**Pit type gas nitriding furnace: product brief**

**Who and why**
- Heat-treatment shops that harden gears, shafts and dies in ammonia gas. They need a top-loading batch furnace that one operator can run.
- About 25 furnaces a year, middle-priced. Safety and even results come before the lowest price.

**The load**
- Up to 650 kg, in a space at least 800 mm across and 900 mm deep, brought by the shop's crane.
- Treated at 500 to 580 °C, within 8 °C throughout the load.
- A full cold load reaches 580 °C within 5 h.
- Afterwards it cools under gas, faster than by standing.

**Size and handling**
- Mouth no more than 2 m above the floor it stands on.
- Nothing higher than 3.1 m, open or shut.
- Empty mass under 6 t.
- One person opens and shuts it, pushing with no more than 200 N. The mouth is then wholly clear for the crane.
- Casing wall under 70 °C.

**Site connections**
- 380 V, three-phase, 50 Hz; at most 90 kW.
- Cooling water at 2 bar, at most 8 L/min, from a G1/2 pipe; it drains by 13 mm hose.
- Ammonia and nitrogen from the shop's gas panel, up to 2 m³/h each; methanol at times.
- Hot-air outlet drilled to DN80 PN6; gas sampling port G1/4; G1/2 port for a relief pipe to the roof.
- The control cabinet stands apart and is supplied separately.

**Safety**
- Ammonia is toxic and burns. Spent gas is burnt, and none escapes raw into the shop.
- No heat or ammonia until the air has been purged.
- It can't be opened hot or under pressure.

# The design

**What the brief asks of the structure**

I rate the furnace at 650 °C and 750 kg, so that neither limit is reached in daily use. The basket is 906 mm inside and 1010 mm deep.

Gas pressure is small. If both gases run at 2 m³/h with the exhaust shut, up to 2 × 2 + 2 = 6 m³/h must leave through a relief valve, as ammonia doubles its volume when it cracks. The valve passes that at 3 kPa, and I allow 4 kPa. Methanol's gas comes on top, and the cooler before the valve is sized for 4 m³/h, so both must be worked out for the greatest feed. The hard problems are heat, ammonia and a heavy lid. Ammonia attacks copper alloys, so I keep them out of the gas: retort, guide, basket and gas pipes are stainless steel.

**Keeping the heaters out of the ammonia**

Heaters inside the gas space would heat the load directly. But their hot surface would crack the ammonia, and the gas would attack them. So the load sits in a gas-tight retort with the heaters round it in air. That also leaves a gap through which I can blow cooling air while the load stays under gas.

The retort is 1100 mm in bore, of 7.94 mm stainless 316. At 4 kPa its hoop stress is 0.004 × 550 / 7.94 = 0.3 MPa, so gas pressure doesn't set the wall. The thickness is an allowance for nitriding and distortion. Heat stress at the neck, under the cooled flange, has still to be worked out.

The retort could stand on the hearth, but its 1210 mm wall grows 1210 × 18e-6 × 630 = 14 mm, which would lift the sealing face. I hang it from its flange instead. It then grows downward, into 26 mm of free space over the hearth.

**Seventy-five kilowatts in six rings**

Load and hot steelwork, about 1,500 kg, take 1,500 × 0.6 × 560 = 504 MJ, or 1.9 h at 75 kW. The lining's share comes on top.

Six rings of FeCrAl ribbon, 1.3 × 10 mm, form two zones of three in star. Each ring has 3.86 Ω and gives 220² / 3.86 = 12.5 kW. With 34 m of ribbon the surface load is a mild 1.6 W/cm². Every second wave hangs on a ceramic pin, so that hot ribbon doesn't creep.

A lining of fibre alone would be lighter, but the pins need a firm seat and the cooling air would wear it. So light firebrick faces the heat, with a second brick layer and fibre staves behind: 337 mm in all.

**Moving gas through the load**

A 350 mm impeller in the lid draws gas up through the basket and sends it down outside a guide cylinder. A deflector under the impeller parts the two streams.

A motor sealed inside the gas space would need no shaft seal, but it would put copper windings in ammonia. I use a standard IEC 90 motor outside, on a water-cooled bearing unit. Two lip seals face each other with oil between them, and a glass cup shows the level.

**A lid that carries its own services**

The lid, arm and post weigh about 845 kg. The crane could lift a loose lid, but water, gas and cables would have to be undone for each batch. A hinged lid would tip the burner, the drip feed and the fan's oil cup. So the lid rises on a post and then swings level, with hose loops to the casing.

- **Lift.** A 63 mm cylinder at 60 bar gives 3117 × 6 = 18.7 kN against 8.3 kN of weight.
- **Post.** C45, 120 mm thick, in bronze bushes 710 mm apart. With all the weight at the lid's axis, 1.2 m out, the moment is 9.9 kN m and the stress about 60 MPa. Stiffness decides: raised, the post leans about 3 mrad. A 100 mm post would lean twice as far.
- **Gate.** A key on the post holds the lid straight until it has risen 275 mm. The upper switch stops the pump 13 mm later, with the deflector 45 mm above the seal.

**Sealing beside a hot retort**

The lid closes on a 16 mm silicone cord in a groove 13 mm deep. That squeezes it by 3 mm, or 19%. Silicone can't take retort heat, so water runs in a jacket under the seal, on the retort, and in another over it, in the lid. Six M16 swing bolts clamp it.

The lid's insulation hangs below as a plug. Its hot dome grows about 6 mm in radius while the lid top stays cool. The plug's wall is therefore only 1.9 mm thick, so that it can flex, with a 4.76 mm collar at the cool seam. Pipes are welded to the dome alone and slide in slots of the lid top.

**Making twenty-five a year**

This volume pays for no large tools. Most pieces are laser-cut plate, rolled bands and sawn sections, welded together. Sealing faces and bores that must line up are cut after welding, which needs stock left on them. Retort head, dome and deflector are spun. The impeller is investment-cast, which gives hub, plate and six blades in one piece; its hub is then bored and the wheel balanced. Bricks are cut from slabs and fibre boards routed.

Motors, blower, hydraulic pack, cylinder, bearings, seals, valves, gas cooler, probes and switches are bought.

**Order of assembly**

1. Weld the casing, ducts and lift stand.
2. Lay the lining course by course, hanging each heater ring as its course is laid. Close the deck.
3. Weld the retort's and the lid's water jacket each as a ring of its own and try both with water, while every seam can be reached.
4. Lower the retort, then guide cylinder and basket.
5. Fit ram and post, set the completed lid on the retort, and lower the arm over both. Nuts on four studs level the lid.
6. Fit pipes, hoses, outlet guard, blower and wiring.

**Check against the brief**

- Load space 800 × 900 mm: met, with 906 × 1010 mm.
- Load of 650 kg: not shown. My rating of 750 kg needs a sum for hot strength and creep of basket floor, support ribs and retort head.
- Within 8 °C: to be tested.
- 580 °C within 5 h: to be tested from the end of the purge; the steel alone needs 1.9 h. Missed if counted from the closed lid: purge and steel take 3.1 + 1.9 = 5.0 h before the lining's share.
- Faster cooling: the blower is rated at 900 m³/h; time to be tested.
- Mouth under 2 m: met, 1735 mm.
- Height under 3.1 m: met, 2462 mm shut and 2762 mm at full lift.
- Mass under 6 t: met by estimate, 4.7 t; weigh the first one.
- Push under 200 N: met by estimate. The bushes carry at most 14 kN each; 0.1 × 2 × 14,000 × 0.06 = 168 N m, or 77 N at the handle's end, 2.17 m out.
- Clear mouth: met. The lid swings 100°, and its edge ends 1085 mm from the furnace's axis.
- Casing wall under 70 °C: to be tested while heating, about 50 °C by a flat-wall estimate. Missed round the hot-air outlet during cooling, where the pipe is welded to the casing. A slotted guard therefore covers the pipe, and the casing to 270 mm beside and below the pipe's axis; its two halves come off sideways, with the duct in place. The guard and the casing round it must stay under 70 °C, to be tested during cooling.
- Power under 90 kW: met, about 78 kW with all motors.
- Water under 8 L/min: 5 L/min is planned; to be tested.
- Connections: met. The air outlet has four 18 mm holes on 150 mm, free once the guard is off and the cover unbolted; the sampling cock is G1/4, and the roof port and water valve are G1/2. Water drains by a 13 mm hose tail. Ammonia, nitrogen and methanol each have their own inlet.
- Middle price: not costed.
- Spent gas burnt, none raw in the shop: a burner cup with a pilot tube ends the exhaust, and relieved gas goes to the roof port. Tightness and flame are to be tested. If the flame goes out, raw ammonia enters the shop, so the burner needs a flame sensor that shuts off ammonia and methanol. Missed until that sensor is fitted and the dome has a new rim whose fatigue life has been worked out, as the present seam may crack.
- Purge and opening locks: switches for lid position, retort pressure and nitrogen flow are fitted. The locks work only through the separate cabinet, and are to be tested with it. Until a purge is proved they bar heat, ammonia and methanol; against opening they bar the lift alone. Missed at the six clamps, whose nuts can be undone hot or under pressure. Each clamp needs a cover that shuts only over its tightened nut. The cover's locking switch, freed only with the lift, must bar heat, ammonia and methanol while it is open.

**What I accept, and what must change**

- Five retort volumes of nitrogen, about 5.6 m³ at 1.8 m³/h, take over 3 h, and each batch needs two purges.
- The seam at the dome's hot rim is estimated to work near its limit and needs a yearly inspection. A crack there would leak ammonia, so the dome needs a turned-up rim that moves the seam off the corner, and its fatigue life must be worked out.
- Heaters are reached only by lifting out the retort.
- A falling oil level means new shaft seals, not a top-up.

The model that follows doesn't yet have the clamp locks, the flame sensor or the new dome rim. All three hold up its release, as do the sums for relief, retort neck and hot load.

Do your 5 h start when the lid shuts? Then could your panel give 4 m³/h of nitrogen for the purge, with ammonia shut? That would take 5.6 / 4 = 1.4 h, and the relief valve would have only 4 m³/h to pass. The purge switch, which closes at 1.8 m³/h, would have to give way to one that proves 4 m³/h.

design.py (build123d, millimetres) builds the pieces and their assembly, and ends with product, the parts list, where each made piece names the folder of its shop programs. Its other words: bodies: what moves as one, the first standing still; joins: how the copies of a body hold; joints: a tree, each at 0 in the pose drawn; stops: copies that meet at the end of a range; followers: pushed along until they touch; order: each copy with the way it comes from, and how far; show: about six seconds of the product at work; carries: the load of its use; yearly: how many are made in a year; spec: the ratings, loads, sizes and flows of such a product; drives: what moves each axis; tools: tool points with their payload; harnesses: wires and cables with their ends, holds and runs, cut to length. Part 1 of 7:

FILE: design.py
"""Pit gas nitriding furnace: 75 kW, 650 C, working space 900 x 1000 for 750 kg.

The furnace's axis is z, the lift post stands on -x, and azimuths count from +x.
"""
import math

from build123d import *


# Plate as stocked
T2, T3, T5, T6, T8, T10, T13, T16, T19, T25 = 1.9, 3.04, 4.76, 6.35, 7.94, 9.53, 12.7, 15.88, 19.05, 25.4
FIT_UP = 0.3  # play on a cut, drawn or turned diameter that is welded
ROLLED_PLAY = 3  # beside rolled plate, whose girth and roundness stray
WELD_ROOM = 7  # beside a fillet

# Standard parts
HEXAGON = {6: (10, 4, 5.2), 8: (13, 5.3, 6.8), 10: (16, 6.4, 8.4), 12: (18, 7.5, 10.8), 16: (24, 10, 14.8), 20: (30, 12.5, 18)}  # flats, head, nut
WASHER = {8: (16, 8.4, 1.6), 10: (20, 10.5, 2), 12: (24, 13, 2.5), 20: (37, 21, 3)}  # outside, bore, thickness
HEAVY_WASHER = (23, 8.4, 4)  # DIN 6340 M8
CLINCH_D, CLINCH_H, CLINCH_HOLE, CLINCH_SHANK = 11, 4, 8.7, 0.9
CLEAR = {5: 5.5, 6: 6.6, 8: 9, 10: 11, 12: 14, 16: 18, 20: 24}
G14, G38, G12, PORT_DEPTH, STUD_END = 13.157, 16.662, 20.955, 12.5, 12  # ISO 228 pipe threads, made up with PTFE paste
FITTING_FLATS = {G14: 19, G38: 22, G12: 27}
PITCH = {6: 1, 10: 1.5, 12: 1.75, 16: 2, 20: 2.5, G14: 1.337, G38: 1.337, G12: 1.814}
THREAD_MOUTH = 0.3  # countersink of a tapped hole, beyond its major diameter
UNDERCUT_W, UNDERCUT_H = 2.5, 0.3  # DIN 509, at ground shoulders

# Base and shell
BASE_H, BASE_FLANGE, CHANNEL_WALL = 100, 50, 6
BASE_L, BASE_W = 1570, 1260
BASE_INNER_X = 260
SHELL_D, SHELL_H = 2000, 1540
SHELL_R, SHELL_BORE, SHELL_Z, DECK_Z = SHELL_D / 2, SHELL_D - 2 * T6, BASE_H + T8, BASE_H + SHELL_H
LEDGE_BORE, DECK_BORE, DECK_BOLT_R, DECK_BOLTS, DECK_BOLT_AZ = 1880, 1140, 965, 12, 15
LUG_Z, LUG_AZ, LUG_EYE, LUG_EYE_AT = 1519, (-90, 90), 28, (34, 78)
LUG_OUTLINE = [(0, 0), (34, 0), (67, 48), (67, 85), (38, 112), (0, 112)]
LUG_RIB_Z, LUG_RIB_TAB, LUG_RIB_SNIPE, LUG_RIB_ROOM = 1400, 30, 35, 24

# Cooling air outlet: DN80 PN6 drilling on a 3 1/2 inch pipe
OUTLET_AZ, OUTLET_Z, OUTLET_R = 30, 1508, 1140
OUTLET_D, OUTLET_WALL, ELBOW_R = 101.6, 4, 100
OUTLET_FLANGE_D, OUTLET_PCD, OUTLET_FLANGE_Z = 190, 150, 1645
COVER_PIVOT_AZ, OUTLET_BOLT, OUTLET_BOLTS = -75, 16, 4
OUTLET_SLIP = 8  # the riser's end in its flange
OUTLET_GUARD_W, OUTLET_GUARD_R, OUTLET_GUARD_Z, OUTLET_GUARD_FOOT, OUTLET_GUARD_GAP, OUTLET_GUARD_SEAM = 540, 1280, 1238, 28, 10, 1
OUTLET_VENTS, OUTLET_VENT_RISE, OUTLET_VENT_Y = 12, 180, 190

# Cooling air inlet, in line with the outlet
INLET_AZ, INLET_Z, INLET_SIDE, INLET_WALL = OUTLET_AZ + 180, 287, 100, 3
INLET_END_R, DUCT_FACE_R = 1120, 1316
DUCT_W, DUCT_H, DUCT_RIM, SCROLL_FLANGE_T = 120, 142, 28, 5
DUCT_GASKET_T, DUCT_GASKET_FREE = 2.5, 3
DUCT_L = DUCT_FACE_R - DUCT_GASKET_T - T6 - INLET_END_R
INLET_CLEAR = INLET_SIDE - 2 * INLET_WALL
DAMPER_R, DAMPER_SPINDLE, DAMPER_PAD_HOLE, DAMPER_SLOT_R = 1065, 10, 10.5, 32
DAMPER_PAD, DAMPER_SPINDLE_L, DAMPER_PLAY = (-18, 18, -45, 20), 120, (1, 1.5)
LEVER_DISC_R, LEVER_L, LEVER_W, DAMPER_TURN = 43, 80, 20, 90

# Blower and its stand; x runs toward the shell, y along the shaft
BLOWER_R, BLOWER_Z, SCROLL_W, SCROLL_WALL = 1472, 464, 125, 2.5
SCROLL_R, SCROLL_GROWTH = 139.5, 37  # radius toward the shell, and its growth in a quarter turn
BLOWER_WHEEL_D, BLOWER_MOTOR_D, BLOWER_MOTOR_L, BLOWER_FRAME = 230, 140, 220, 71
CONE_SEAM_AZ, CONE_SEAM_W = 248, 4  # the weld along the inlet cone
STAND_H, STAND_FLANGE, STAND_X, STAND_Y = 140, 60, (-108, 165), (14, 158)
BLOWER_FEET = [(x, y) for x in (-85, 142) for y in (-22, 194)]

# Lining
MORTAR, BRICKS = 2, 12
BRICK_ANGLE = 360 / BRICKS
HOT_FACE_R, WALL_R, BACKING_R, STAVE_R = 655, 770, 884, 992
BOARD_T, COURSE_H, COURSES, HEARTH_H, HEARTH_CORE_R = 50, 184, 7, 130, 250
BRICK_H, LINING_Z = COURSE_H - MORTAR, SHELL_Z + BOARD_T
LINING_ROOM, RETORT_ROOM = 8, 7  # the hot wall rises 5 under the deck, and the retort's neck swells 5 in the roof
COLLAR_Z, COLLAR_R, FLUE_H = LINING_Z + COURSES * COURSE_H, 570, 95
ROOF_Z = DECK_Z - T13 - LINING_ROOM - BOARD_T
INLET_PASSAGE, OUTLET_PASSAGE = 135, 100
HEARTH_R, AIR_RING_R, AIR_RING_H, AIR_NOZZLE_D, AIR_NOZZLE_R, AIR_NOZZLE_Y = 480, 525, 75, 25, 585, 77
BACKING_SHIFT, STAVE_SHIFT = 7.5, -7.5  # the joints of the three layers are staggered
TERMINAL_AZ, PROBE_AZ, PROBE_COURSES = 120, 90, (2, 4, 5)  # in even courses; odd ones lie half a brick back
PROBE_D, PROBE_BORE, PROBE_HOLE, WALL_PROBE_L, LOAD_PROBE_L = 10, 12, 20, 420, 350  # sheath, bore of its socket, hole in the lining
SOCKET_D, SOCKET_H, SOCKET_PILOT, SOCKET_THREAD, PROBE_GLAND = 32, 24, 20, 16, (52, 0, 78)

# Heaters: six rings of corrugated ribbon, each 34 m and 3.86 ohm, 12.5 kW at 220 V
RIBBON_T, RIBBON_W, RIBBON_R = 1.3, 10, 640
RIBBONS, RIBBON_LAP = BRICKS // 2, 40  # the bender takes 6 m, two bricks' worth; the laps are welded on the bench, and each hangs straight under a pin
WAVE_PITCH, WAVE_LEG, WAVE_LEGS, END_LEGS, WAVE_Z = 18, 134, 18, 6, 19
RIBBON_BEND_R = 25  # on edge, from one brick to the next
WAVE_TAIL = (RIBBON_R - RIBBON_BEND_R) * math.tan(math.radians(BRICK_ANGLE / 2))
WAVE_EDGE = (WAVE_LEGS - 1) * WAVE_PITCH / 2
PIN_D, PIN_HEAD, PIN_PITCH, PIN_DEPTH = 12, 28, 4 * WAVE_PITCH, 55  # every second wave hangs on a pin, so that the hot ribbon doesn't creep
PIN_Y = [k * PIN_PITCH for k in range(-2, 3)]
TERMINAL_PIN_Y = [y for y in PIN_Y if y]
PIN_Z = WAVE_Z + WAVE_LEG + (WAVE_PITCH - RIBBON_T - PIN_D) / 2
LEAD_D, LEAD_L, LEAD_THREAD, LEAD_Z = 12, 432, 36, 30
LEAD_FLAT, LEAD_FLAT_L = 3, 16  # the ribbon's seat: from the rod's axis, length
LEAD_Y = WAVE_EDGE - (END_LEGS - 1) * WAVE_PITCH - RIBBON_T / 2 - LEAD_FLAT
LEAD_TUBE_D, LEAD_TUBE_BORE, LEAD_COLLAR_D, LEAD_COLLAR_T = 25, 15, 44, 12  # as fired
LEAD_HOLE, LEAD_WAY = 28, 36  # a tube lies in the hot-face brick and tilts as that rises 4, in wider holes of backing, stave and shell
LEAD_HOLE_Z = LEAD_Z + (LEAD_HOLE - LEAD_TUBE_D) / 2
LEAD_PACKING_L, LEAD_ANCHOR, LEAD_ANCHOR_R = 100, 24, 2  # the anchor is a square on the rod: side, corner radius
BLOCK_L, BLOCK_W, BLOCK_T, BLOCK_POCKET, BLOCK_PLAY = 170, 44, 20, 10, 0.5  # a terminal block holds the two rods of a ring
BLOCK_SCREW, BLOCK_SCREW_Y, BLOCK_PAD_L = 8, 15, 60
GUARD_AZ, GUARD_W, GUARD_R, GUARD_Z, GUARD_H, GUARD_LIP = TERMINAL_AZ - BRICK_ANGLE / 4, 540, 1160, 260, 1140, 30
GUARD_BEND, GUARD_SCREW_PITCH, GLAND_D, GLAND_R, GLAND_Y = 3.5, 340, 50, 1100, 48
GUARD_SCREWS, VENT_W, VENT_L, VENT_PITCH, VENTS, VENT_FIELDS = 4, 5, 130, 18, 5, (960, 170)
EARTH_R, EARTH_Z, TIE_RAIL_D, RAIL_TIE_Z = 1080, 330, 12, (420, 710, 990)

# Retort; its wall is plain
RETORT_BORE, RIM_Z, RIM_D, RIM_T = 1100, 1735, 1444, 30
RETORT_D = RETORT_BORE + 2 * T8
HEAD_Z, HEAD_CROWN, HEAD_KNUCKLE, HEAD_SKIRT, HEAD_EYE = 475, 1400, 60, 20, 60
CROWN_RISE = math.sqrt((HEAD_CROWN - HEAD_KNUCKLE) ** 2 - (RETORT_BORE / 2 - HEAD_KNUCKLE) ** 2)  # the crown's centre over the knuckle's
SEAT_D, SEAT_BORE, SEAT_BOLT_R, JACKET_INNER_D, RIM_CHAMFER = 1540, 1190, 748, 1220, 2
DRAIN_AZ, DRAIN_RISE, DRAIN_PLUG_L = 72, 14, 10  # a plug in each jacket, to empty and flush it
JACKET_IN, JACKET_OUT = (131, 1668), (139, 1718)  # azimuth, height: water enters low and leaves through the flange, so that no air stays under the seal
JACKET_RISER_D, JACKET_RISER_R = 12, 700
JACKET_Z = DECK_Z + T13
JACKET_H, RETORT_WALL_H = RIM_Z - RIM_T - JACKET_Z, RIM_Z - RIM_T - HEAD_Z - HEAD_SKIRT
SEAL_D, SEAL_CORD, GROOVE_MOUTH, GROOVE_FLOOR, GROOVE_H, GROOVE_CORNER = 1310, 16, 15, 24, 13, 1.5  # the dovetail keeps the ring when the lid lifts
EYE_BOLT, EYE_BOLT_R, EYE_BOLT_DEPTH = 12, 693, 21  # four tapped holes to lift the retort by
RIBS, BASKET_Z, BASKET_D, BASKET_H, BASKET_RIM_H = 6, 450, 916, 1010, 60
GUIDE_D, GUIDE_Z, GUIDE_H, GUIDE_BAND_H, GUIDE_PLAY = 990, 510, 975, 40, 2
GUIDE_BORE, GUIDE_BAND_D = GUIDE_D - 2 * T3, GUIDE_D + FIT_UP + 2 * T6
FINS, FIN_AZ, FIN_RISE, FIN_PLAY, FIN_HEEL = 8, 22.5, 66, 5, 15
RIB_R, RIB_HORN, RIB_HOLE_D, RIB_HOLES, BASKET_PLAY, BASKET_LEAD = (60, 510), (14, 36), 50, [(150, -60), (270, -52)], 2, (5, 10)
GRID_RINGS, GRID_PITCH, GRID_HOLE, GRID_EYE, GRID_MARGIN = 5, 80, 45, 50, 4  # the basket's floor

# Lid clamps: M16 swing bolts
CLAMPS, CLAMP_AZ, CLAMP_R, CLAMP_Z, CLAMP_SWING = 6, 30, 740, 1682, 105
CLAMP_LEAN = 2  # a bolt goes so many degrees past upright before it meets the root of its slot
CLAMP_BOLT, CLAMP_L, CLAMP_EYE, CLAMP_EYE_W, CLAMP_PIN, CLAMP_PIN_L, CLAMP_SLACK = 16, 115, 28, 18, 12, 60, 4
FORK_L, FORK_W, FORK_H, FORK_BEVEL, FORK_SLOT = 42, 42, 45, 12, CLAMP_EYE_W + 1

# Lid
LID_D, LID_T, LID_TOP_D, LID_TOP_Z, LID_SLOT_W = 1508, 24, 1410, 1802, 20
LID_TOP_T = T13  # it bears the ram's full force if the clamps are left on
LID_BAND_Z = RIM_Z + LID_T
LID_BAND_H = LID_TOP_Z - LID_TOP_T - LID_BAND_Z
LID_INNER_D, PLUG_D, PLUG_Z, DOME_Z, DOME_R, DOME_T = 1130, 1070, 1560, 1650, 1700, T5
LID_INNER_T, LID_LAND = T19, 6  # jacket cover and lid top each lie so far on the inner band, and are welded in the groove between them
LID_BORE, LID_SPIGOT_D, LID_SPIGOT_H, LID_SPIGOT_LEAD = 1078, RETORT_BORE - 1, 14, (6, 10)  # the spigot centres the lid in the retort's mouth
PLUG_T, PLUG_COLLAR_T, PLUG_COLLAR_H = T2, T5, 60  # the plug hangs from the lid top, free in the flange's bore
PLUG_COLLAR_Z, PLUG_COLLAR_BORE = LID_TOP_Z - LID_TOP_T - PLUG_COLLAR_H, PLUG_D - 2 * PLUG_COLLAR_T
PLUG_BORE, PLUG_H, PLUG_BOARD_D = PLUG_D - 2 * PLUG_T, PLUG_COLLAR_Z - PLUG_Z, 1050  # the boards clear the collar's inner fillet
PIPE_PLAY, PIPE_SHIFT = 2, 6  # the pipes are welded to the dome alone, which carries them up to 5.6 outward as it heats
LID_SLOT_L, SHAFT_PLUG_H, DEFLECTOR_PROBE_HOLE = 50, 55, 20
PROBE_TUBE_D, PROBE_TUBE_WALL, PROBE_TUBE_L, PROBE_TUBE_TOP = 25, 2.5, 205, LID_TOP_Z + 20
PLUG_BOARD_T, PLUG_BOARDS, PLUG_RING_BORE = 40, 3, 680
DEFLECTOR_Z, DEFLECTOR_EYE, DEFLECTOR_FLAT_R, DEFLECTOR_D, DEFLECTOR_DROP, STUD_R = 1525, 240, 330, 980, 30, 300
STUD_D, STUD_AZ, STUD_THREAD, STUD_THREAD_L = 20, (30, 150, 270), 12, 24
WATER_R, WATER_AZ, WATER_HOLE, WATER_ELBOW_AZ, WATER_ELBOW_H, WATER_ELBOW_L = 650, (-42.6, -31.1), 16, (205, 100), 37, 24
HANGER_X, HANGER_Y, HANGER_BOSS_H, HANGER_Z, HANGER_STUD_L = 310, 280, 25, 1855, 100
HANGER_BOSS_D, HANGER_THREAD = 50, 20

# Fan: IEC 90 B5 motor on a water-cooled bearing unit
MOTOR_Z, MOTOR_D, MOTOR_L, MOTOR_AZ = 1900, 176, 264, 180
FAN_GLAND, ROTOR_D, ROTOR_Z, ROTOR_L = (114, -63, 145), 75, 60, 110
B5_D, B5_PCD, B5_SPIGOT, B5_T, MOTOR_SHAFT, MOTOR_SHAFT_L = 200, 165, 130, 11, 24, 50
NOZZLE_D, NOZZLE_WALL = 140, 4
SHAFT_PLUG_D = NOZZLE_D - 2 * NOZZLE_WALL - FIT_UP
PAD_D, PAD_T, PAD_PCD, PAD_BOLTS, PAD_TAP_DEPTH, HOUSING_FLANGE_T = 260, 24, 232, 6, 16, 15
HOUSING_Z, HOUSING_D, HOUSING_WALL, HOUSING_PORT_Z = 1715, 127, 4, 1860
WAIST_D, WAIST_Z, VANE_AZ, VANE_GAP = 106, (1725, 1877), (95, 275), 25
FAN_SHAFT, BEARING_D, BEARING_W, BEARING_Z = 40, 80, 18, (1775, 1867)  # 6208
BALL_D, BALL_PCD, RING_SHOULDERS, SHIELD_T = 11.9, 60, (52.8, 68), 1.5
SHAFT_SEAT, SHAFT_COLLAR = FAN_SHAFT + 0.02, 48  # m5
HOUSING_SEAT = BEARING_D + 0.02  # H6: both outer rings slide in by hand; weight and wave washer keep the lower one on its shoulder
PRELOAD_D, PRELOAD_BORE, PRELOAD_T, PRELOAD_H, PRELOAD_WAVES = 79.6, 69, 0.8, 3, 3  # wave washer at its working height
CIRCLIP_Z, CIRCLIP_T, CIRCLIP_GROOVE = BEARING_Z[1] + BEARING_W + PRELOAD_H, 2.5, 83.5  # DIN 472
LIP_SEAL_BORE, LIP_SEAL_D, LIP_SEAL_W, LIP_SEAL_Z = 35, (50, 62), 7, (1743, 1757)
WAY_AZ, WAY_Z = (0, 180), 1754  # oil runs down one way into the room between the seals, and the other bleeds it of air
WAY_D, WAY_R, WAY_MOUTH_Z, WAY_THREAD, WAY_PITCH, WAY_TAP_DEPTH = 4, 46, 1892, 10, 1, 8
OILER_D, OILER_H, OILER_OUT, OILER_RISE, OILER_STUD = 34, 32, 22, 12, 7  # it holds 20 mL, less than the pocket under the lower bearing
WAY_PLUG_L, WAY_PLUG_BITE = 4, 0.1  # expander plugs as set, with their ribs in the bore's wall
THROAT_D, SHAFT_LEAD = 36, 4  # the cooled throat takes the shaft's heat before it reaches the seals
SHAFT_TOP_Z, SHAFT_END_Z, SHAFT_HOLE = 1893, 1515, 40
IMPELLER_D, IMPELLER_Z, IMPELLER_H, IMPELLER_HUB_H, IMPELLER_BORE, BLADES = 350, 1610, 75, 60, 25, 6
IMPELLER_HUB_D, IMPELLER_BOSS, BLADE_T, IMPELLER_THREAD = (66, 50), 2, 6, 20  # the hub tapers from the plate to the nut
BLADE_ROOT, BLADE_KNEE_R, BLADE_TIP_R = (49, -40), 110, 171
CROWN_D, CASTLE_H, CASTLE_SLOT, COTTER_HOLE = 28, 22, 4.5, 4  # DIN 935
COTTER_D, COTTER_L, COTTER_EYE, COTTER_OPEN = 3.7, 40, 7.4, 60  # ISO 1234
KEY_W, KEY_H, KEY_L, KEY_SHAFT_DEPTH, KEY_HUB_DEPTH = 8, 7, 40, 4, 3.3  # DIN 6885
KEYWAY_W, MOTOR_KEYWAY_W, MOTOR_KEYWAY_L = KEY_W - 0.02, KEY_W + 0.04, 45  # P9 at the impeller, D10 for the motor
PAD_RING, PAD_CORD = 150, 4

# Pipes on the lid
PIPE_D, STANDPIPE_D, PIPE_WALL = 21.3, 42.4, 2.6
EXHAUST_WALL = 3.2  # heavy series: its threads carry valve and burner
PIPE_BORE, EXHAUST_BORE, SAMPLE_BORE = PIPE_D - 2 * PIPE_WALL, PIPE_D - 2 * EXHAUST_WALL, 8.9
EXHAUST_X, EXHAUST_Z, EXHAUST_JACKET_TOP, EXHAUST_TAP_Z, EXHAUST_TAP_AZ = 420, 1585, 2213, 2231, -80
EXHAUST_PORTS = [(-85, 1822), (105, 2195)]  # water in and out: azimuth, height
EXHAUST_FOOT_D, EXHAUST_JACKET_Z = 60, LID_TOP_Z + T5
VALVE_Z, VALVE_L, VALVE_THREAD, VALVE_STEM_AZ = 2285, 55, 13, 65
BURNER_Z, BURNER_D, BURNER_H, BURNER_FLOOR = 2357, 65, 105, 13
BURNER_WALL, BURNER_AIR_D, BURNER_AIR_R = 4, 8, 21
PILOT_Z, PILOT_AZ, PILOT_D, PILOT_L = 2408, 200, 12, 208
DRIP_X, DRIP_Z, DRIP_TOP, DRIP_NECK_D, DRIP_NECK_H, DRIP_NECK_BORE = -456, 1570, 2226, 22, 54, 15.5
AMMONIA_PORT, NITROGEN_PORT = (-85, 2209), (60, 2252)  # azimuth, height
SIGHT_Z, SIGHT_D, SIGHT_L, SIGHT_BORE, SIGHT_AZ = 2341, 58, 54, 36, -5
GLASS_D, GLASS_T, GLASS_SEAT, SIGHT_THREAD, GASKET_T, GASKET_FREE = 44, 5, 12, 48, 1.2, 1.5
SIGHT_PITCH, SPANNER_D, SPANNER_R, SPANNER_DEPTH = 1.5, 2.5, 20.5, 3
LOWER_STEM, UPPER_STEM = (20, G38), (16, G14)  # outside, thread
STEM_BORE, STEM_THREAD, STEM_SEAT, STEM_SEAT_ROOM, NEEDLE_Z = 8, 10, 27, 2, 2422
JET_D, JET_L, JET_FEED_D = 3, 12, 6
SAMPLE_AT, SAMPLE_D, SAMPLE_Z, COCK_Z, COCK_L, COCK_THREAD = (350, -360), 13.5, 1555, 1848, 46, 13
LOAD_PROBE_AT, RELIEF_AT, LID_PORT_AZ = (-300, 0), (240, -180), (90, 180)
UNION_H, UNION_L, UNION_D = 64, 46, 24  # the relief's elbow: up to its corner, on to the cooler, outside
COOLER_D, COOLER_L, COOLER_WALL, COOLER_NECK, COOLER_HEADER = 80, 280, 1.5, 13, 12
COOLER_TUBE, COOLER_PITCH, COOLER_RINGS, COOLER_PORT_R, COOLER_PORT_AT = (6, 5), 7.5, 4, 60, 55  # 61 tubes bring 4 m3/h from 600 C to under 70 C
REST_X, REST_PLAY, REST_HORN = -70, 4, 8  # the cooler slides in its rest as the hot dome carries the port outward
RELIEF_BODY_R, RELIEF_GAUGE_Z, RELIEF_OUTLET_Z, PRESSURE_GLAND = 22, 34, 64, (0, -52, 38)
THICK_HOSE, THIN_HOSE, OIL_HOSE = (21, 13), (11, 6), (14, 6)  # outside, bore
LARGE_TAIL, SMALL_TAIL = (16, 14, 26), (10, 12, 18)  # shank, its length, length of the barbs
TAIL_WALL, BARB_H, BARB_LAND = 1, 0.4, 1.3
TAP_TAIL, TAP_BORE, PILOT_TAIL, PILOT_HOSE = (10, 32, 18), 6, (PILOT_D, PILOT_L - 32, 32), (14, 9)
REDUCER_AT, REDUCER_AZ, REDUCER_COLLAR = (305, -190, 2035), 72, 4

# Arm, handle and head
ARM_W, ARM_END_X, ARM_KINK_X, ARM_TIP_X, ARM_Z, ARM_END_H, ARM_H = 660, 385, -565, -1220, 1820, 121, 167
ARM_INSIDE = ARM_W / 2 - T13
ARM_DECK_Z = (ARM_Z + 8, ARM_Z + ARM_H - 8 - T6)
SLING_HOLE_D, SLING_HOLE_Y, ARM_HAND_HOLE, TAB_W, TAB_NOSE, HEAD_VENT_D, HEAD_VENT_X = 50, 240, 120, 80, 35, 30, 200
RAIL_SLOPE = 2.3  # handle and conduit fall toward the free end
HANDLE_SIDE, HANDLE_WALL, HANDLE_X, HANDLE_Z, HANDLE_L = 32, 2, 280, 1937, 690
CONDUIT_D, CONDUIT_WALL, CONDUIT_X, CONDUIT_Z, CONDUIT_L = 26.9, 2, -545, 1979, 790  # a spare: no cable runs in it
PENDANT_AT, PENDANT_L, PENDANT_W, PENDANT_H, PENDANT_NOSE = 510, 100, 44, 44, 26
TIE_X, BUTTON_X, BUTTON_TRAVEL = (-20, 34), (-36, -8), 3
PENDANT_PANEL, PENDANT_SCREWS, PENDANT_SCREW_D = (46, 20), (82, 26), 6  # the sunk field in its back, and the cover's screws
PENDANT_STOP_X, PENDANT_STOP_HEAD = 22, 30
HEAD_X, HEAD_W, LIFT_HEAD_Z, LIFT_HEAD_H, SLEEVE_D = (-1340, -880), 200, 1710, 348, 140

# Services: pipes along the arm, and hose loops from its manifold to the one on the shell
HEAD_PORTS = {"cable": (G12, 115), "ammonia": (G14, 160), "nitrogen": (G14, 200), "supply": (G12, 245), "drain": (G12, 300), "probe": (G12, 400)}  # thread, place
# On the shell's manifold each unit has room to be screwed in between its neighbours
SHELL_PORTS = {"ammonia": (G14, 80), "nitrogen": (G14, 145), "supply": (G12, 220), "drain": (G12, 305), "probe": (G12, 385), "inlet": (G12, 430)}
SERVICE_X = {"nitrogen": (-200, 380), "supply": (-100, 410), "drain": (190, 445)}  # where each pipe passes the arm's back, and its y behind that
SERVICE_Z, AMMONIA_Z, SADDLE_X, SADDLE_H = 1870, 1800, -480, 40
VENT_X, VENT_Z = RELIEF_AT[0] - UNION_L - COOLER_L - RELIEF_OUTLET_Z, 1900  # the relief valve's pipe runs above the others
VENT_FALL, VENT_DIP, VENT_STAY_W = 17, 25, 30  # it falls 1 in 50, and dips into the catch pot when the lid is down
POT_AZ, POT_R, POT_Z, POT_SIDE, POT_WALL, POT_H, POT_PORT_Z, POT_PORT_D = 155, 1090, 1430, 80, 3, 150, 110, 20
POT_RIM, POT_SEAL_HOLE, POT_BOLT, POT_BOLT_AT, POT_BOLT_HOLE = 6, 44, 8, (-66, 25), 14  # the pot is centred on the pipe in wide holes
PROBE_CABLE_X, PROBE_CABLE_Z, PROBE_TIE_X = -380, 1905, (-560, -700, -840)
SERVICE_TUBE, TUBE_BEND_R, PIPE_BEND_R, PIPE_STUB, PIPE_SOCKET = (14, 10), 30, 45, 10, 6
MANIFOLD_W, MANIFOLD_H, HEAD_MANIFOLD_L, SHELL_MANIFOLD_L, MANIFOLD_THREAD, MANIFOLD_PAD = 40, 30, 425, 455, 14, (60, 180)
HEAD_MANIFOLD_X, HEAD_MANIFOLD_Z, SHELL_MANIFOLD_AZ, SHELL_MANIFOLD_Z = -1100, 1720, 141, 1250
FITTING_L, STRAIGHT_TAIL_H, NIPPLE_L, FLOW_SWITCH_L, FLOW_SWITCH_GLAND, STRAINER_L = 38, 8, 10, 75, (0, -62, 38), 65
PURGE_SWITCH_L, PURGE_SWITCH_GLAND = 65, (0, -46, 32)

# Lift
POST_X, POST_D, POST_Z, POST_PLAY, POST_BOLT_PCD, STROKE, SWING = -1200, 120, 554, 0.1, 76, 300, 100
POST_TOP = LIFT_HEAD_Z + LIFT_HEAD_H - T19
SPIGOT_D, SPIGOT_L, PILOT_SPIGOT_D, POST_TAP_DEPTH, KEY_TAP_DEPTH = 40.02, 32, 39, 32, 20
CHEEK_Y, CHEEK_X, CHEEK_TOP = 120, -1320, 1630
FOOT_PLAN, ANCHOR_GRID = (-220, 240, -195, 195), (300, 330, -35)  # the floor anchors come with the foundation
HAND_HOLE, HAND_HOLE_AT = (170, 240, 40), (40, 440)
LIFT_GUARD_Z, LIFT_GUARD_SCREW_Z, LIFT_GUARD_TAP_DEPTH, GREASE_PORT_D = 900, (930, 1590), 12, 20
BOSS_D, BOSS_H, BUSH_D, BOSS_Z, SHELF_DROP, NIPPLE_Z = 160, 100, 140, (870, 1580), 20, 70  # head and key stay a finger's 25 over the bushes
BUSH_SEAT, BUSH_BORE = BUSH_D + 0.1, POST_D + 0.1  # the bore closes by 0.06 as the bush is pressed in
DOWEL_D, DOWEL_L, DOWEL_DEPTH = 16, 40, 25
BUSH_COLLAR_D, BUSH_COLLAR_H, BUSH_GREASE_D, WIPER_D, WIPER_W, WIPER_LIP = 156, 5, 5, 130, 7, 3
KEY_LEAD, KEY_SCREW_SINK = (6, 2), (18, 11)  # lead-in: length, width; counterbore: diameter, depth
GUIDE_KEY_W, GUIDE_KEY_H, GUIDE_KEY_L, GUIDE_KEY_Z, GUIDE_KEY_SEAT, GUIDE_KEY_SCREWS = 28, 25, 270, 1000, 52, (30, 135, 240)
FREE_LIFT = 275  # the key leaves the gate: the deflector is then clear of the seal, and the upper switch stops the pump 13 later
GATE_Z, GATE_BORE, GATE_PLAY = GUIDE_KEY_Z + FREE_LIFT - T19, 124, 0.4
STOP_L, STOP_H, STOP_LAND, STOP_R = 70, 110, 20, 72
BUFFER_T, BUFFER_W, BUFFER_H = 20, 19, 100  # it takes the 20 J of a lid swung at walking pace in 5 mm
CYLINDER_BORE, CYLINDER_ROD, CYLINDER_D, CYLINDER_FOOT, CYLINDER_BOLTS, CYLINDER_PORT_Z = 63, 35, 75, 20, 100, 40
CUP_Z, CUP_D, CAM_Z, ROD_THREAD, ROD_THREAD_L = 480, 136, 512, 24, 24
CAM_RISE, CAM_LAND, CAM_FOOT = 10, 12, 52
POST_COLLAR_D, POST_COLLAR_H, POST_NECK_D, POST_NECK_TOP = 66, 6, 50, 38
KEEPER_PLAY, KEEPER_BORE, KEEPER_PCD, KEEPER_TAP_DEPTH = 0.5, 52, 94, 12
SWITCH_ROLLER, SWITCH_LEAD = 15, 4  # the lower roller stands so far down the cam's ramp: it trips in the first 2 of lift, before the lid leaves its seal
SWITCH_AXIS, SWITCH_FREE, SWITCH_PRESS, SWITCH_TRAVEL, SWITCH_HOLES, SWITCH_DEEP, SWITCH_TAIL = 20, 55, 4, 6, 30, 42, 68
SWITCH_PLATE_X = (-75, 25)
SWITCH_GLAND = (0, -SWITCH_TAIL - 16, SWITCH_AXIS)
SWITCH_X = POST_X - CUP_D / 2 - SWITCH_FREE + SWITCH_PRESS
PACK_X, PACK_Y, PACK_Z, PACK_FOOT, PACK_TOP, PACK_BOLTS = -1380, -270, 310, 88, 65, 82
PACK_MOTOR_D, PACK_MOTOR_L, CHECK_VALVE_L = 160, 250, 36
PACK_SHELF_Z, PACK_LEG, PACK_LEG_X = PACK_Z - PACK_FOOT - T8, 25, -1560
PACK_SHELF_W, PACK_SHELF_END, PACK_SHELF_FLARE, PACK_LEG_Y, PACK_LEG_WALL = 150, 280, 60, 58, 2

# Wiring
BOX_H, BOX_DEEP, BOX_SOCKET_H, BOX_GLAND_PITCH, BOX_GLAND_L, STAND_GLANDS, LID_GLANDS = 100, 70, 29, 35, 20, 5, 3
STAND_BOX_X, STAND_BOX_Z, LID_BOX_Y, CHEEK_BRIDGE_Z = -1190, 760, 80, 520
BRIDGE_L, BRIDGE_H, BRIDGE_BAR, ARM_BRIDGE_X, ARM_BRIDGE_Z = 60, 16, 6, (40, -430), 1940
DECK_BRIDGE_AT, LID_BRIDGE_AT, GUARD_BRIDGE_R, GUARD_BRIDGE_Z, GUARD_BOX_R, LOOP_BRIDGE_DROP = (-700, 190), (-375, -20), 1140, (730, 980, 1230), 1062, 210
ESTOP_R, ESTOP_Y, ESTOP_SIDE, ESTOP_H, ESTOP_HEAD, ESTOP_TRAVEL, ESTOP_GLAND = 1090, 110, 68, 53, 40, 5, (0, 56, 15)
POWER_CABLE, LID_CABLE, MOTOR_CABLE, PENDANT_CABLE, CONTROL_CABLE, LID_GLAND_L = 31, 14, 8, 8, 5.7, 26

# Grease nipple DIN 71412 and thrust bearing 51208
GREASE_D, GREASE_PITCH = 10, 1  # thread
GREASE_DEEP = 5.5  # length of the thread
GREASE_AF = 11  # hexagon, across flats
GREASE_BODY = 3  # height of the hexagon
GREASE_ANGLE = 0  # the head's lean from the thread's axis
GREASE_Z = 3  # height at which the head's axis leaves the thread's
GREASE_OUT = 0  # along the head's axis to its foot
GREASE_HEAD = 6.5  # diameter of the head's bead, which the coupler grips
THRUST_BORE = 40  # bore of the shaft washer
THRUST_OD = 68  # outside diameter of the housing washer
THRUST_H = 19  # height
THRUST_HB = 42  # bore of the housing washer, clear of the shaft
THRUST_R = 1  # smallest corner radius of the washers
THRUST_BALL = 11.112  # ball diameter
THRUST_N = 13  # balls

LOW = (Align.CENTER, Align.CENTER, Align.MIN)
CORNER = (Align.MIN, Align.CENTER, Align.MIN)
X, Y, Z = Vector(1, 0, 0), Vector(0, 1, 0), Vector(0, 0, 1)


# ---------------------------------------------------------------- places and common features

def radial(azimuth):
    return X.rotate(Axis.Z, azimuth)


def polar(azimuth, r=0, z=0, aside=0):
    return Rot(0, 0, azimuth) * Pos(r, aside, z)


def facing(at, along, x_dir=None):
    """A place whose z points along a direction."""
    return Location(Plane(origin=at, x_dir=x_dir, z_dir=along))


def outward(azimuth, r, z, aside=0):
    """A place on a wall, whose z points away from the axis and whose x points down."""
    return polar(azimuth, r, z, aside) * Rot(0, 90, 0)


def point(place, *at):
    return (place * Pos(*at)).position if at else place.position


def way(place, along=Z):
    return point(place, *along) - place.position


def boss(d, at, along, length, mode=Mode.ADD):
    with Locations(facing(at, along)):
        Cylinder(d / 2, length, align=LOW, mode=mode)


def drill(d, at, along, depth):
    boss(d, at, along, depth, Mode.SUBTRACT)


def drill_at(d, places, depth):
    with Locations(*places):
        Cylinder(d / 2, depth, align=LOW, mode=Mode.SUBTRACT)


def circle_of(r, count, start=0):
    return [tuple(radial(start + k * 360 / count) * r)[:2] for k in range(count)]


def grid_of(along_x, along_y, x=0, y=0):
    return [(x + i * along_x / 2, y + j * along_y / 2) for i in (-1, 1) for j in (-1, 1)]


def box_ears(glands, x=0, y=0):
    return [(x + side * (glands + 1) * BOX_GLAND_PITCH / 2, y) for side in (-1, 1)]


def ring(outside, bore, height, *holes):
    """A disc, ring or tube on z = 0; holes are (diameter, places)."""
    with BuildPart() as part:
        with BuildSketch():
            Circle(outside / 2)
            if bore:
                Circle(bore / 2, mode=Mode.SUBTRACT)
            for d, places in holes:
                with Locations(*places):
                    Circle(d / 2, mode=Mode.SUBTRACT)
        extrude(amount=height)
    return part.part


def plate(outline, thickness, *holes):
    """A flat piece on z = 0; holes are (diameter, places)."""
    with BuildPart() as part:
        with BuildSketch():
            Polygon(*outline, align=None)
            for d, places in holes:
                with Locations(*places):
                    Circle(d / 2, mode=Mode.SUBTRACT)
        extrude(amount=thickness, dir=Z)
    return part.part


def oblong(x0, x1, y0, y1):
    return [(x0, y0), (x1, y0), (x1, y1), (x0, y1)]


def turned(*profile):
    """A piece turned about z from (radius, z) points."""
    with BuildPart() as part:
        with BuildSketch(Plane.XZ):
            Polygon(*profile, align=None)
        revolve(axis=Axis.Z)
    return part.part


def male_end(d, tip, length, relief=0, pitch=None):
    """Outline of a male thread from its chamfered tip, with a relief before the shoulder; a negative length runs down."""
    depth, along, end = round(0.7 * (pitch or PITCH[d]), 1), math.copysign(1, length), tip + length
    neck = [(d / 2 - depth, end - along * relief), (d / 2 - depth, end)] if relief else []
    return [(d / 2 - depth, tip), (d / 2, tip + along * depth), (d / 2, end - along * relief), *neck]


def undercut(d, shoulder, side):
    """Outline of the wheel's run-out, toward the shoulder; side is -1 if the seat lies under the shoulder."""
    start = shoulder + side * UNDERCUT_W
    return [(d / 2, start), (d / 2 - UNDERCUT_H, start), (d / 2 - UNDERCUT_H, shoulder)]


def countersink(thread, z, inward):
    """Outline of a tapped hole's 118 degree countersink, from the face in."""
    return [(thread / 2 + THREAD_MOUTH, z), (thread / 2, z + 0.6 * inward * THREAD_MOUTH)]


def tapped_boss(outside, thread, height):
    """Welded on at z = 0."""
    r = outside / 2
    return turned((thread / 2, 0), (r, 0), (r, height - 1), (r - 1, height), *countersink(thread, height, -1))


def tap_blind(d, places, depth, pitch=None):
    """Threads so deep, in holes that are drilled two pitches deeper."""
    pitch = pitch or PITCH[d]
    drill_at(d, places, depth)
    drill_at(round(d - pitch, 1), places, depth + 2 * pitch)


def channel(height, flange, length):
    """Along x, with its back on y = 0 and its flanges toward +y."""
    with BuildPart() as part:
        with BuildSketch(Plane.YZ):
            Rectangle(flange, height, align=Align.MIN)
            with Locations((CHANNEL_WALL, CHANNEL_WALL)):
                Rectangle(flange, height - 2 * CHANNEL_WALL, align=Align.MIN, mode=Mode.SUBTRACT)
        extrude(amount=length / 2, both=True)
    return part.part


def square_tube(side, wall, length):
    with BuildPart() as part:
        with BuildSketch():
            RectangleRounded(side, side, wall)
            Rectangle(side - 2 * wall, side - 2 * wall, mode=Mode.SUBTRACT)
        extrude(amount=length)
    return part.part


def hexagon(flats, height):
    """A hexagon on z = 0 with both faces chamfered."""
    edge = 0.062 * flats
    with BuildPart() as part:
        with BuildSketch():
            RegularPolygon(flats / 2, 6, major_radius=False)
        extrude(amount=height)
        add(turned((0, 0), (0.49 * flats, 0), (0.58 * flats, edge), (0.58 * flats, height - edge), (0.49 * flats, height), (0, height)), mode=Mode.INTERSECT)
    return part.part


# ---------------------------------------------------------------- fasteners

def make_bolt(d, length):
    with BuildPart() as part:
        add(hexagon(*HEXAGON[d][:2]))
        boss(d, (0, 0, 0), -Z, length)
        chamfer(part.edges().sort_by(Axis.Z)[0], 0.6)
    return part.part


def make_nut(d, thin=False):
    height = d / 2 if thin else HEXAGON[d][2]
    with BuildPart() as part:
        add(hexagon(HEXAGON[d][0], height))
        drill(d, (0, 0, 0), Z, height)
    return part.part


def make_lock_nut(d):
    flats, _, height = HEXAGON[d]
    with BuildPart() as part:
        add(make_nut(d))
        add(turned((d / 2, height), (0.47 * flats, height), (0.4 * flats, height + 0.3 * d), (d / 2, height + 0.3 * d)))
    return part.part


def make_castle_nut(d):
    crown = CASTLE_H - 6
    with BuildPart() as part:
        add(hexagon(HEXAGON[d][0], crown))
        Cylinder(CROWN_D / 2, CASTLE_H, align=LOW)
        drill(d, (0, 0, 0), Z, CASTLE_H)
        with Locations((0, 0, crown)), PolarLocations(0, 3, 30):
            Box(2 * CROWN_D, CASTLE_SLOT, CASTLE_H, align=LOW, mode=Mode.SUBTRACT)
    return part.part


def make_split_pin():
    """Through the nut's crown along x, with its legs bent apart."""
    r, wire = CROWN_D / 2 + 1, COTTER_D / 2
    with BuildPart() as part:
        boss(COTTER_D, (-r - 1, 0, 0), X, 2 * r + 2)
        with Locations((-r - COTTER_EYE / 2, 0, -1.5)):
            add(ring(COTTER_EYE, COTTER_EYE - COTTER_D, 3))
        with Locations(*[Pos(r, 0, -1.5) * Rot(0, 0, side * COTTER_OPEN) for side in (-1, 1)]):
            Box(COTTER_L - 2 * r, wire, 3, align=CORNER)
    return part.part


def make_washer(d):
    return ring(*WASHER[d])


def make_cap_screw(d, length, head, key):
    with BuildPart() as part:
        Cylinder(head / 2, d, align=LOW)
        boss(d, (0, 0, 0), -Z, length)
        with BuildSketch(Plane.XY.offset(d)):
            RegularPolygon(key / 2, 6, major_radius=False)
        extrude(amount=-0.55 * d, mode=Mode.SUBTRACT)
    return part.part


def make_dowel():
    with BuildPart() as part:
        Cylinder(DOWEL_D / 2, DOWEL_L, align=LOW)
        chamfer(part.edges().filter_by(GeomType.CIRCLE), DOWEL_D / 10)
    return part.part


def make_clinch_nut():
    """M6; its shank goes into the sheet under z = 0."""
    return turned((3, -CLINCH_SHANK), (CLINCH_HOLE / 2, -CLINCH_SHANK), (CLINCH_HOLE / 2, 0), (CLINCH_D / 2, 0), (CLINCH_D / 2, CLINCH_H), (3, CLINCH_H))


def make_grease_nipple():
    lean = math.radians(GREASE_ANGLE)
    along = (math.sin(lean), 0, math.cos(lean))
    with BuildPart() as nipple:
        Cylinder(GREASE_D / 2, GREASE_DEEP, align=(Align.CENTER, Align.CENTER, Align.MAX))
        chamfer(nipple.edges().group_by(Axis.Z)[0], 0.6)
        with BuildSketch():
            RegularPolygon(GREASE_AF / 2, 6, major_radius=False, rotation=30)  # a flat faces +x
        extrude(amount=GREASE_BODY)
        with BuildSketch(Plane(origin=(0, 0, GREASE_Z), x_dir=(along[2], 0, -along[0]), z_dir=(0, -1, 0))):  # half the head
            f = GREASE_OUT
            Polygon((0, 0), (3, 0), (3, f), (2.45, f + 1.4), (2.45, f + 2.8), (GREASE_HEAD / 2, f + 3.8), (GREASE_HEAD / 2, f + 4.9), (1.6, f + 7.5), (0, f + 7.5), align=None)
        revolve(axis=Axis((0, 0, GREASE_Z), along))
        with Locations(Plane(origin=(0, 0, GREASE_Z), x_dir=(along[2], 0, -along[0]), z_dir=along).offset(GREASE_OUT + 7.5)):
            Cylinder(1, 1, mode=Mode.SUBTRACT)
            with Locations((0, 0, -0.9)):
                Sphere(0.9)  # the ball that closes it
        with Locations((0, 0, -GREASE_DEEP)):
            Cylinder(1.25, GREASE_DEEP + GREASE_Z, align=(Align.CENTER, Align.CENTER, Align.MIN), mode=Mode.SUBTRACT)
    return nipple.part


def thrust_helper(bore, outside):
    with BuildPart() as washer:
        Cylinder(outside / 2, (THRUST_H - 0.55 * THRUST_BALL) / 2, align=(Align.CENTER, Align.CENTER, Align.MIN))
        Cylinder(bore / 2, THRUST_H, mode=Mode.SUBTRACT)
        fillet(washer.edges().filter_by(GeomType.CIRCLE).group_by(Axis.Z)[0], THRUST_R)
        with Locations((0, 0, THRUST_H / 2 + 0.02 * THRUST_BALL - 0.02)):
            Torus((THRUST_BORE + THRUST_OD) / 4, 0.52 * THRUST_BALL, mode=Mode.SUBTRACT)  # the groove that the balls run in
    return washer.part


def make_thrust_housing_washer():
    return thrust_helper(THRUST_HB, THRUST_OD)


def make_thrust_balls():
    with BuildPart() as balls:
        Cylinder((THRUST_BORE + THRUST_OD) / 4 + 0.58 * THRUST_BALL, 0.35 * THRUST_BALL)  # the cage
        Cylinder((THRUST_BORE + THRUST_OD) / 4 - 0.58 * THRUST_BALL, THRUST_H, mode=Mode.SUBTRACT)
        with PolarLocations((THRUST_BORE + THRUST_OD) / 4, THRUST_N):
            Sphere(THRUST_BALL / 2)
    return Pos(0, 0, THRUST_H / 2) * balls.part


def make_thrust_shaft_washer():
    return Location((0, 0, THRUST_H), (180, 0, 0)) * thrust_helper(THRUST_BORE, THRUST_OD - 0.2)


def make_o_ring(bore, cord):
    with BuildPart() as part:
        Torus((bore + cord) / 2, cord / 2)
    return part.part


# ---------------------------------------------------------------- casing

def course_z(course):
    return LINING_Z + course * COURSE_H


def course_az(course, azimuth):
    return azimuth - course % 2 * BRICK_ANGLE / 2


HEATED = range(1, COURSES)
BRICK_AZ = [k * BRICK_ANGLE for k in range(BRICKS)]
DECK_HOLES = circle_of(DECK_BOLT_R, DECK_BOLTS, DECK_BOLT_AZ)
SEAT_HOLES = circle_of(SEAT_BOLT_R, CLAMPS)


def lead_places(r, z=LEAD_Z):
    return [outward(course_az(c, TERMINAL_AZ), r, course_z(c) + z, side * LEAD_Y) for c in HEATED for side in (-1, 1)]


def block_places(r):
    return [outward(course_az(c, TERMINAL_AZ), r, course_z(c) + LEAD_Z) for c in HEATED]


def probe_places(r):
    return [outward(course_az(c, PROBE_AZ), r, course_z(c) + COURSE_H / 2) for c in PROBE_COURSES]


def make_base_side():
    return channel(BASE_H, BASE_FLANGE, BASE_L)


def make_base_crossbeam():
    return channel(BASE_H, BASE_FLANGE, BASE_W)


def make_floor_plate():
    """The shell stands on its rim, and the weld fills the open corner."""
    return ring(SHELL_D - T6, 0, T8)


def make_shell():
    start, depth = SHELL_R - 20, 30
    with BuildPart() as part:
        add(ring(SHELL_D, SHELL_BORE, DECK_Z - SHELL_Z))
        with Locations((0, 0, -SHELL_Z)):
            drill_at(OUTLET_D + FIT_UP, [outward(OUTLET_AZ, start, OUTLET_Z)], depth)
            drill_at(LEAD_WAY, lead_places(start, LEAD_HOLE_Z), depth)
            drill_at(SOCKET_PILOT, probe_places(start), depth)
            with Locations(outward(INLET_AZ, start, INLET_Z)):
                Box(INLET_SIDE + FIT_UP, INLET_SIDE + FIT_UP, depth, align=LOW, mode=Mode.SUBTRACT)
    return part.part


def make_deck_ledge():
    """One half, which is sprung out against the shell. The notch takes the tab of a lug's rib, and is filled with weld from above."""
    with BuildPart() as part:
        add(ring(SHELL_BORE - FIT_UP, LEDGE_BORE, T13, (12, DECK_HOLES)))
        split(bisect_by=Plane.YZ.offset(ROLLED_PLAY))
        with Locations(((SHELL_BORE - FIT_UP) / 2 - LUG_RIB_TAB, 0, 0)):
            Box(2 * LUG_RIB_TAB, T10 + FIT_UP, T13, align=CORNER, mode=Mode.SUBTRACT)
    return part.part


def make_deck():
    return ring(SHELL_BORE - 2 * WELD_ROOM, DECK_BORE, T13, (CLEAR[12], DECK_HOLES), (12, SEAT_HOLES))


def make_lifting_lug():
    return plate(LUG_OUTLINE, T19, (LUG_EYE, [LUG_EYE_AT]))


def make_lug_rib():
    """Backs a lifting lug inside the shell, and leads its moment into the ledge"""
    width, ledge = (SHELL_BORE - LEDGE_BORE) / 2, DECK_Z - 2 * T13 - LUG_RIB_Z
    return plate([(0, 0), (0, ledge + T13 / 2), (-LUG_RIB_TAB, ledge + T13 / 2), (-LUG_RIB_TAB, ledge), (-width, ledge), (-width, LUG_RIB_SNIPE), (LUG_RIB_SNIPE - width, 0)], T10)


def make_socket():
    """Weld-on G1/2 port."""
    return tapped_boss(SOCKET_D, G12, SOCKET_H)


def make_probe_socket():
    """G1/2 port that is welded on the shell or on a tube at z = 0, where its pilot lines it up"""
    r, pilot, bore = SOCKET_D / 2, (SOCKET_PILOT - 0.1) / 2, PROBE_BORE / 2
    with BuildPart() as part:
        add(turned((bore, -T6), (pilot - 0.5, -T6), (pilot, 0.5 - T6), (pilot, 0), (r, 0), (r, SOCKET_H - 1), (r - 1, SOCKET_H), *countersink(G12, SOCKET_H, -1), (bore, SOCKET_THREAD)))
        tap_blind(G12, [facing((0, 0, SOCKET_H), -Z)], SOCKET_THREAD)
    return part.part


# ---------------------------------------------------------------- cooling air

OUTLET_BORE = OUTLET_D - 2 * OUTLET_WALL
DUCT_HOLES = grid_of(DUCT_H + DUCT_RIM, DUCT_W + DUCT_RIM)
OUTLET_GUARD_INSIDE, OUTLET_GUARD_H = OUTLET_GUARD_W / 2 - T2, OUTLET_FLANGE_Z - OUTLET_GUARD_Z - T5
OUTLET_GUARD_DEPTH = OUTLET_GUARD_R - math.sqrt(SHELL_R**2 - OUTLET_GUARD_INSIDE**2) - ROLLED_PLAY
OUTLET_GUARD_HOLES = [(-250, (OUTLET_GUARD_W + OUTLET_GUARD_FOOT) / 2), (-60, (OUTLET_GUARD_W + OUTLET_GUARD_FOOT) / 2), (OUTLET_GUARD_FOOT / 2, 60)]  # in one half
OUTLET_GUARD_TAPPED = [(x, side * y) for side in (1, -1) for x, y in OUTLET_GUARD_HOLES]


def make_outlet_stub():
    return ring(OUTLET_D, OUTLET_BORE, OUTLET_R - ELBOW_R - math.ceil(STAVE_R))


def make_outlet_elbow():
    with BuildPart() as part:
        with BuildSketch(Plane.YZ):
            Circle(OUTLET_D / 2)
            Circle(OUTLET_BORE / 2, mode=Mode.SUBTRACT)
        revolve(axis=Axis((0, 0, ELBOW_R), -Y), revolution_arc=90)
    return part.part


def make_outlet_riser():
    return ring(OUTLET_D, OUTLET_BORE, OUTLET_FLANGE_Z + OUTLET_SLIP - OUTLET_Z - ELBOW_R)

def make_outlet_flange():
    """EN 1092 PN6: four 18 holes on 150."""
    return ring(OUTLET_FLANGE_D, OUTLET_D + FIT_UP, T13, (CLEAR[OUTLET_BOLT], circle_of(OUTLET_PCD / 2, OUTLET_BOLTS, COVER_PIVOT_AZ)))


def make_outlet_cover():
    return ring(OUTLET_FLANGE_D, 0, T3, (OUTLET_BOLT + FIT_UP, circle_of(OUTLET_PCD / 2, 1, COVER_PIVOT_AZ)))


def outlet_guard_plan(out):
    """Outline of one half, whose front is x = 0; its outer edge stands so far out."""
    back, inside, side = -OUTLET_GUARD_DEPTH, OUTLET_GUARD_INSIDE, OUTLET_GUARD_W / 2 + out
    return [(back, inside), (-T2, inside), (-T2, OUTLET_GUARD_SEAM), (out, OUTLET_GUARD_SEAM), (out, side), (back, side)]


def slotted(sheet):
    """Lets air through on both sides of the outlet pipe."""
    with BuildPart() as part:
        add(sheet)
        with BuildSketch(), Locations((-OUTLET_GUARD_DEPTH / 2, 0)), GridLocations(1, 2 * OUTLET_VENT_Y, 1, 2), GridLocations(1, VENT_PITCH, 1, VENTS):
            Rectangle(VENT_L, VENT_W)
        extrude(amount=T13, both=True, mode=Mode.SUBTRACT)
    return part.part


def make_outlet_guard_floor():
    """Welded to the casing well below the hot pipe, and tapped M6 for both halves of the guard."""
    half = OUTLET_GUARD_W / 2 + OUTLET_GUARD_FOOT
    with BuildPart() as part:
        add(slotted(plate(oblong(-OUTLET_GUARD_DEPTH - OUTLET_GUARD_FOOT, OUTLET_GUARD_FOOT, -half, half), T8, (6, OUTLET_GUARD_TAPPED))))
        drill(SHELL_D, (-OUTLET_GUARD_R, 0, 0), Z, T8)
    return part.part


def make_outlet_guard_foot():
    return plate(outlet_guard_plan(OUTLET_GUARD_FOOT), T5, (CLEAR[6], OUTLET_GUARD_HOLES))


def make_outlet_guard_wall():
    """One half, with its middle at z = 0; turned over, it makes the other."""
    with BuildPart() as part:
        with BuildSketch() as section:
            Polygon(*outlet_guard_plan(0), align=None)
            fillet(section.vertices().sort_by_distance((-T2, OUTLET_GUARD_INSIDE, 0))[0], GUARD_BEND)
            fillet(section.vertices().sort_by_distance((0, OUTLET_GUARD_W / 2, 0))[0], GUARD_BEND + T2)
        extrude(amount=OUTLET_GUARD_H / 2, both=True)
        for plane, middle in ((Plane.YZ, OUTLET_GUARD_W / 4), (Plane.XZ, -OUTLET_GUARD_DEPTH / 2)):
            with BuildSketch(plane), Locations((middle, 0)), GridLocations(VENT_PITCH, OUTLET_VENT_RISE, OUTLET_VENTS, 2):
                Rectangle(VENT_W, VENT_L)
            extrude(amount=OUTLET_GUARD_W, both=True, mode=Mode.SUBTRACT)
    return part.part


def make_outlet_guard_top():
    """Reaches round the outlet's flange and over the casing's rim."""
    hole = OUTLET_FLANGE_D + 2 * OUTLET_GUARD_GAP, [(OUTLET_R - OUTLET_GUARD_R, 0)]
    return slotted(plate(oblong(-OUTLET_GUARD_DEPTH, 0, OUTLET_GUARD_SEAM, OUTLET_GUARD_W / 2), T2, hole))


def make_inlet_pipe():
    with BuildPart() as part:
        add(square_tube(INLET_SIDE, INLET_WALL, INLET_END_R - math.ceil(STAVE_R)))
        drill(DAMPER_SPINDLE + 0.2, (-INLET_SIDE / 2, 0, DAMPER_R - math.ceil(STAVE_R)), X, INLET_SIDE)
    return part.part


def duct_wall(wide, across):
    """One of the taper's four walls: wide at the blower, where it stands across / 2 off the middle."""
    fall = (across - INLET_CLEAR) / 2
    length = math.hypot(DUCT_L, fall) - T3 * fall / DUCT_L
    return plate([(0, -wide / 2), (length, -INLET_CLEAR / 2), (length, INLET_CLEAR / 2), (0, wide / 2)], T3)


def make_duct_top():
    return duct_wall(DUCT_W, DUCT_H)


def make_duct_side():
    return duct_wall(DUCT_H, DUCT_W)


def duct_frame(thickness):
    with BuildPart() as part:
        with BuildSketch():
            RectangleRounded(DUCT_H + 2 * DUCT_RIM, DUCT_W + 2 * DUCT_RIM, 3)
            Rectangle(DUCT_H, DUCT_W, mode=Mode.SUBTRACT)
            with Locations(*DUCT_HOLES):
                Circle(CLEAR[8] / 2, mode=Mode.SUBTRACT)
        extrude(amount=thickness)
    return part.part


def make_duct_flange():
    return duct_frame(T6)
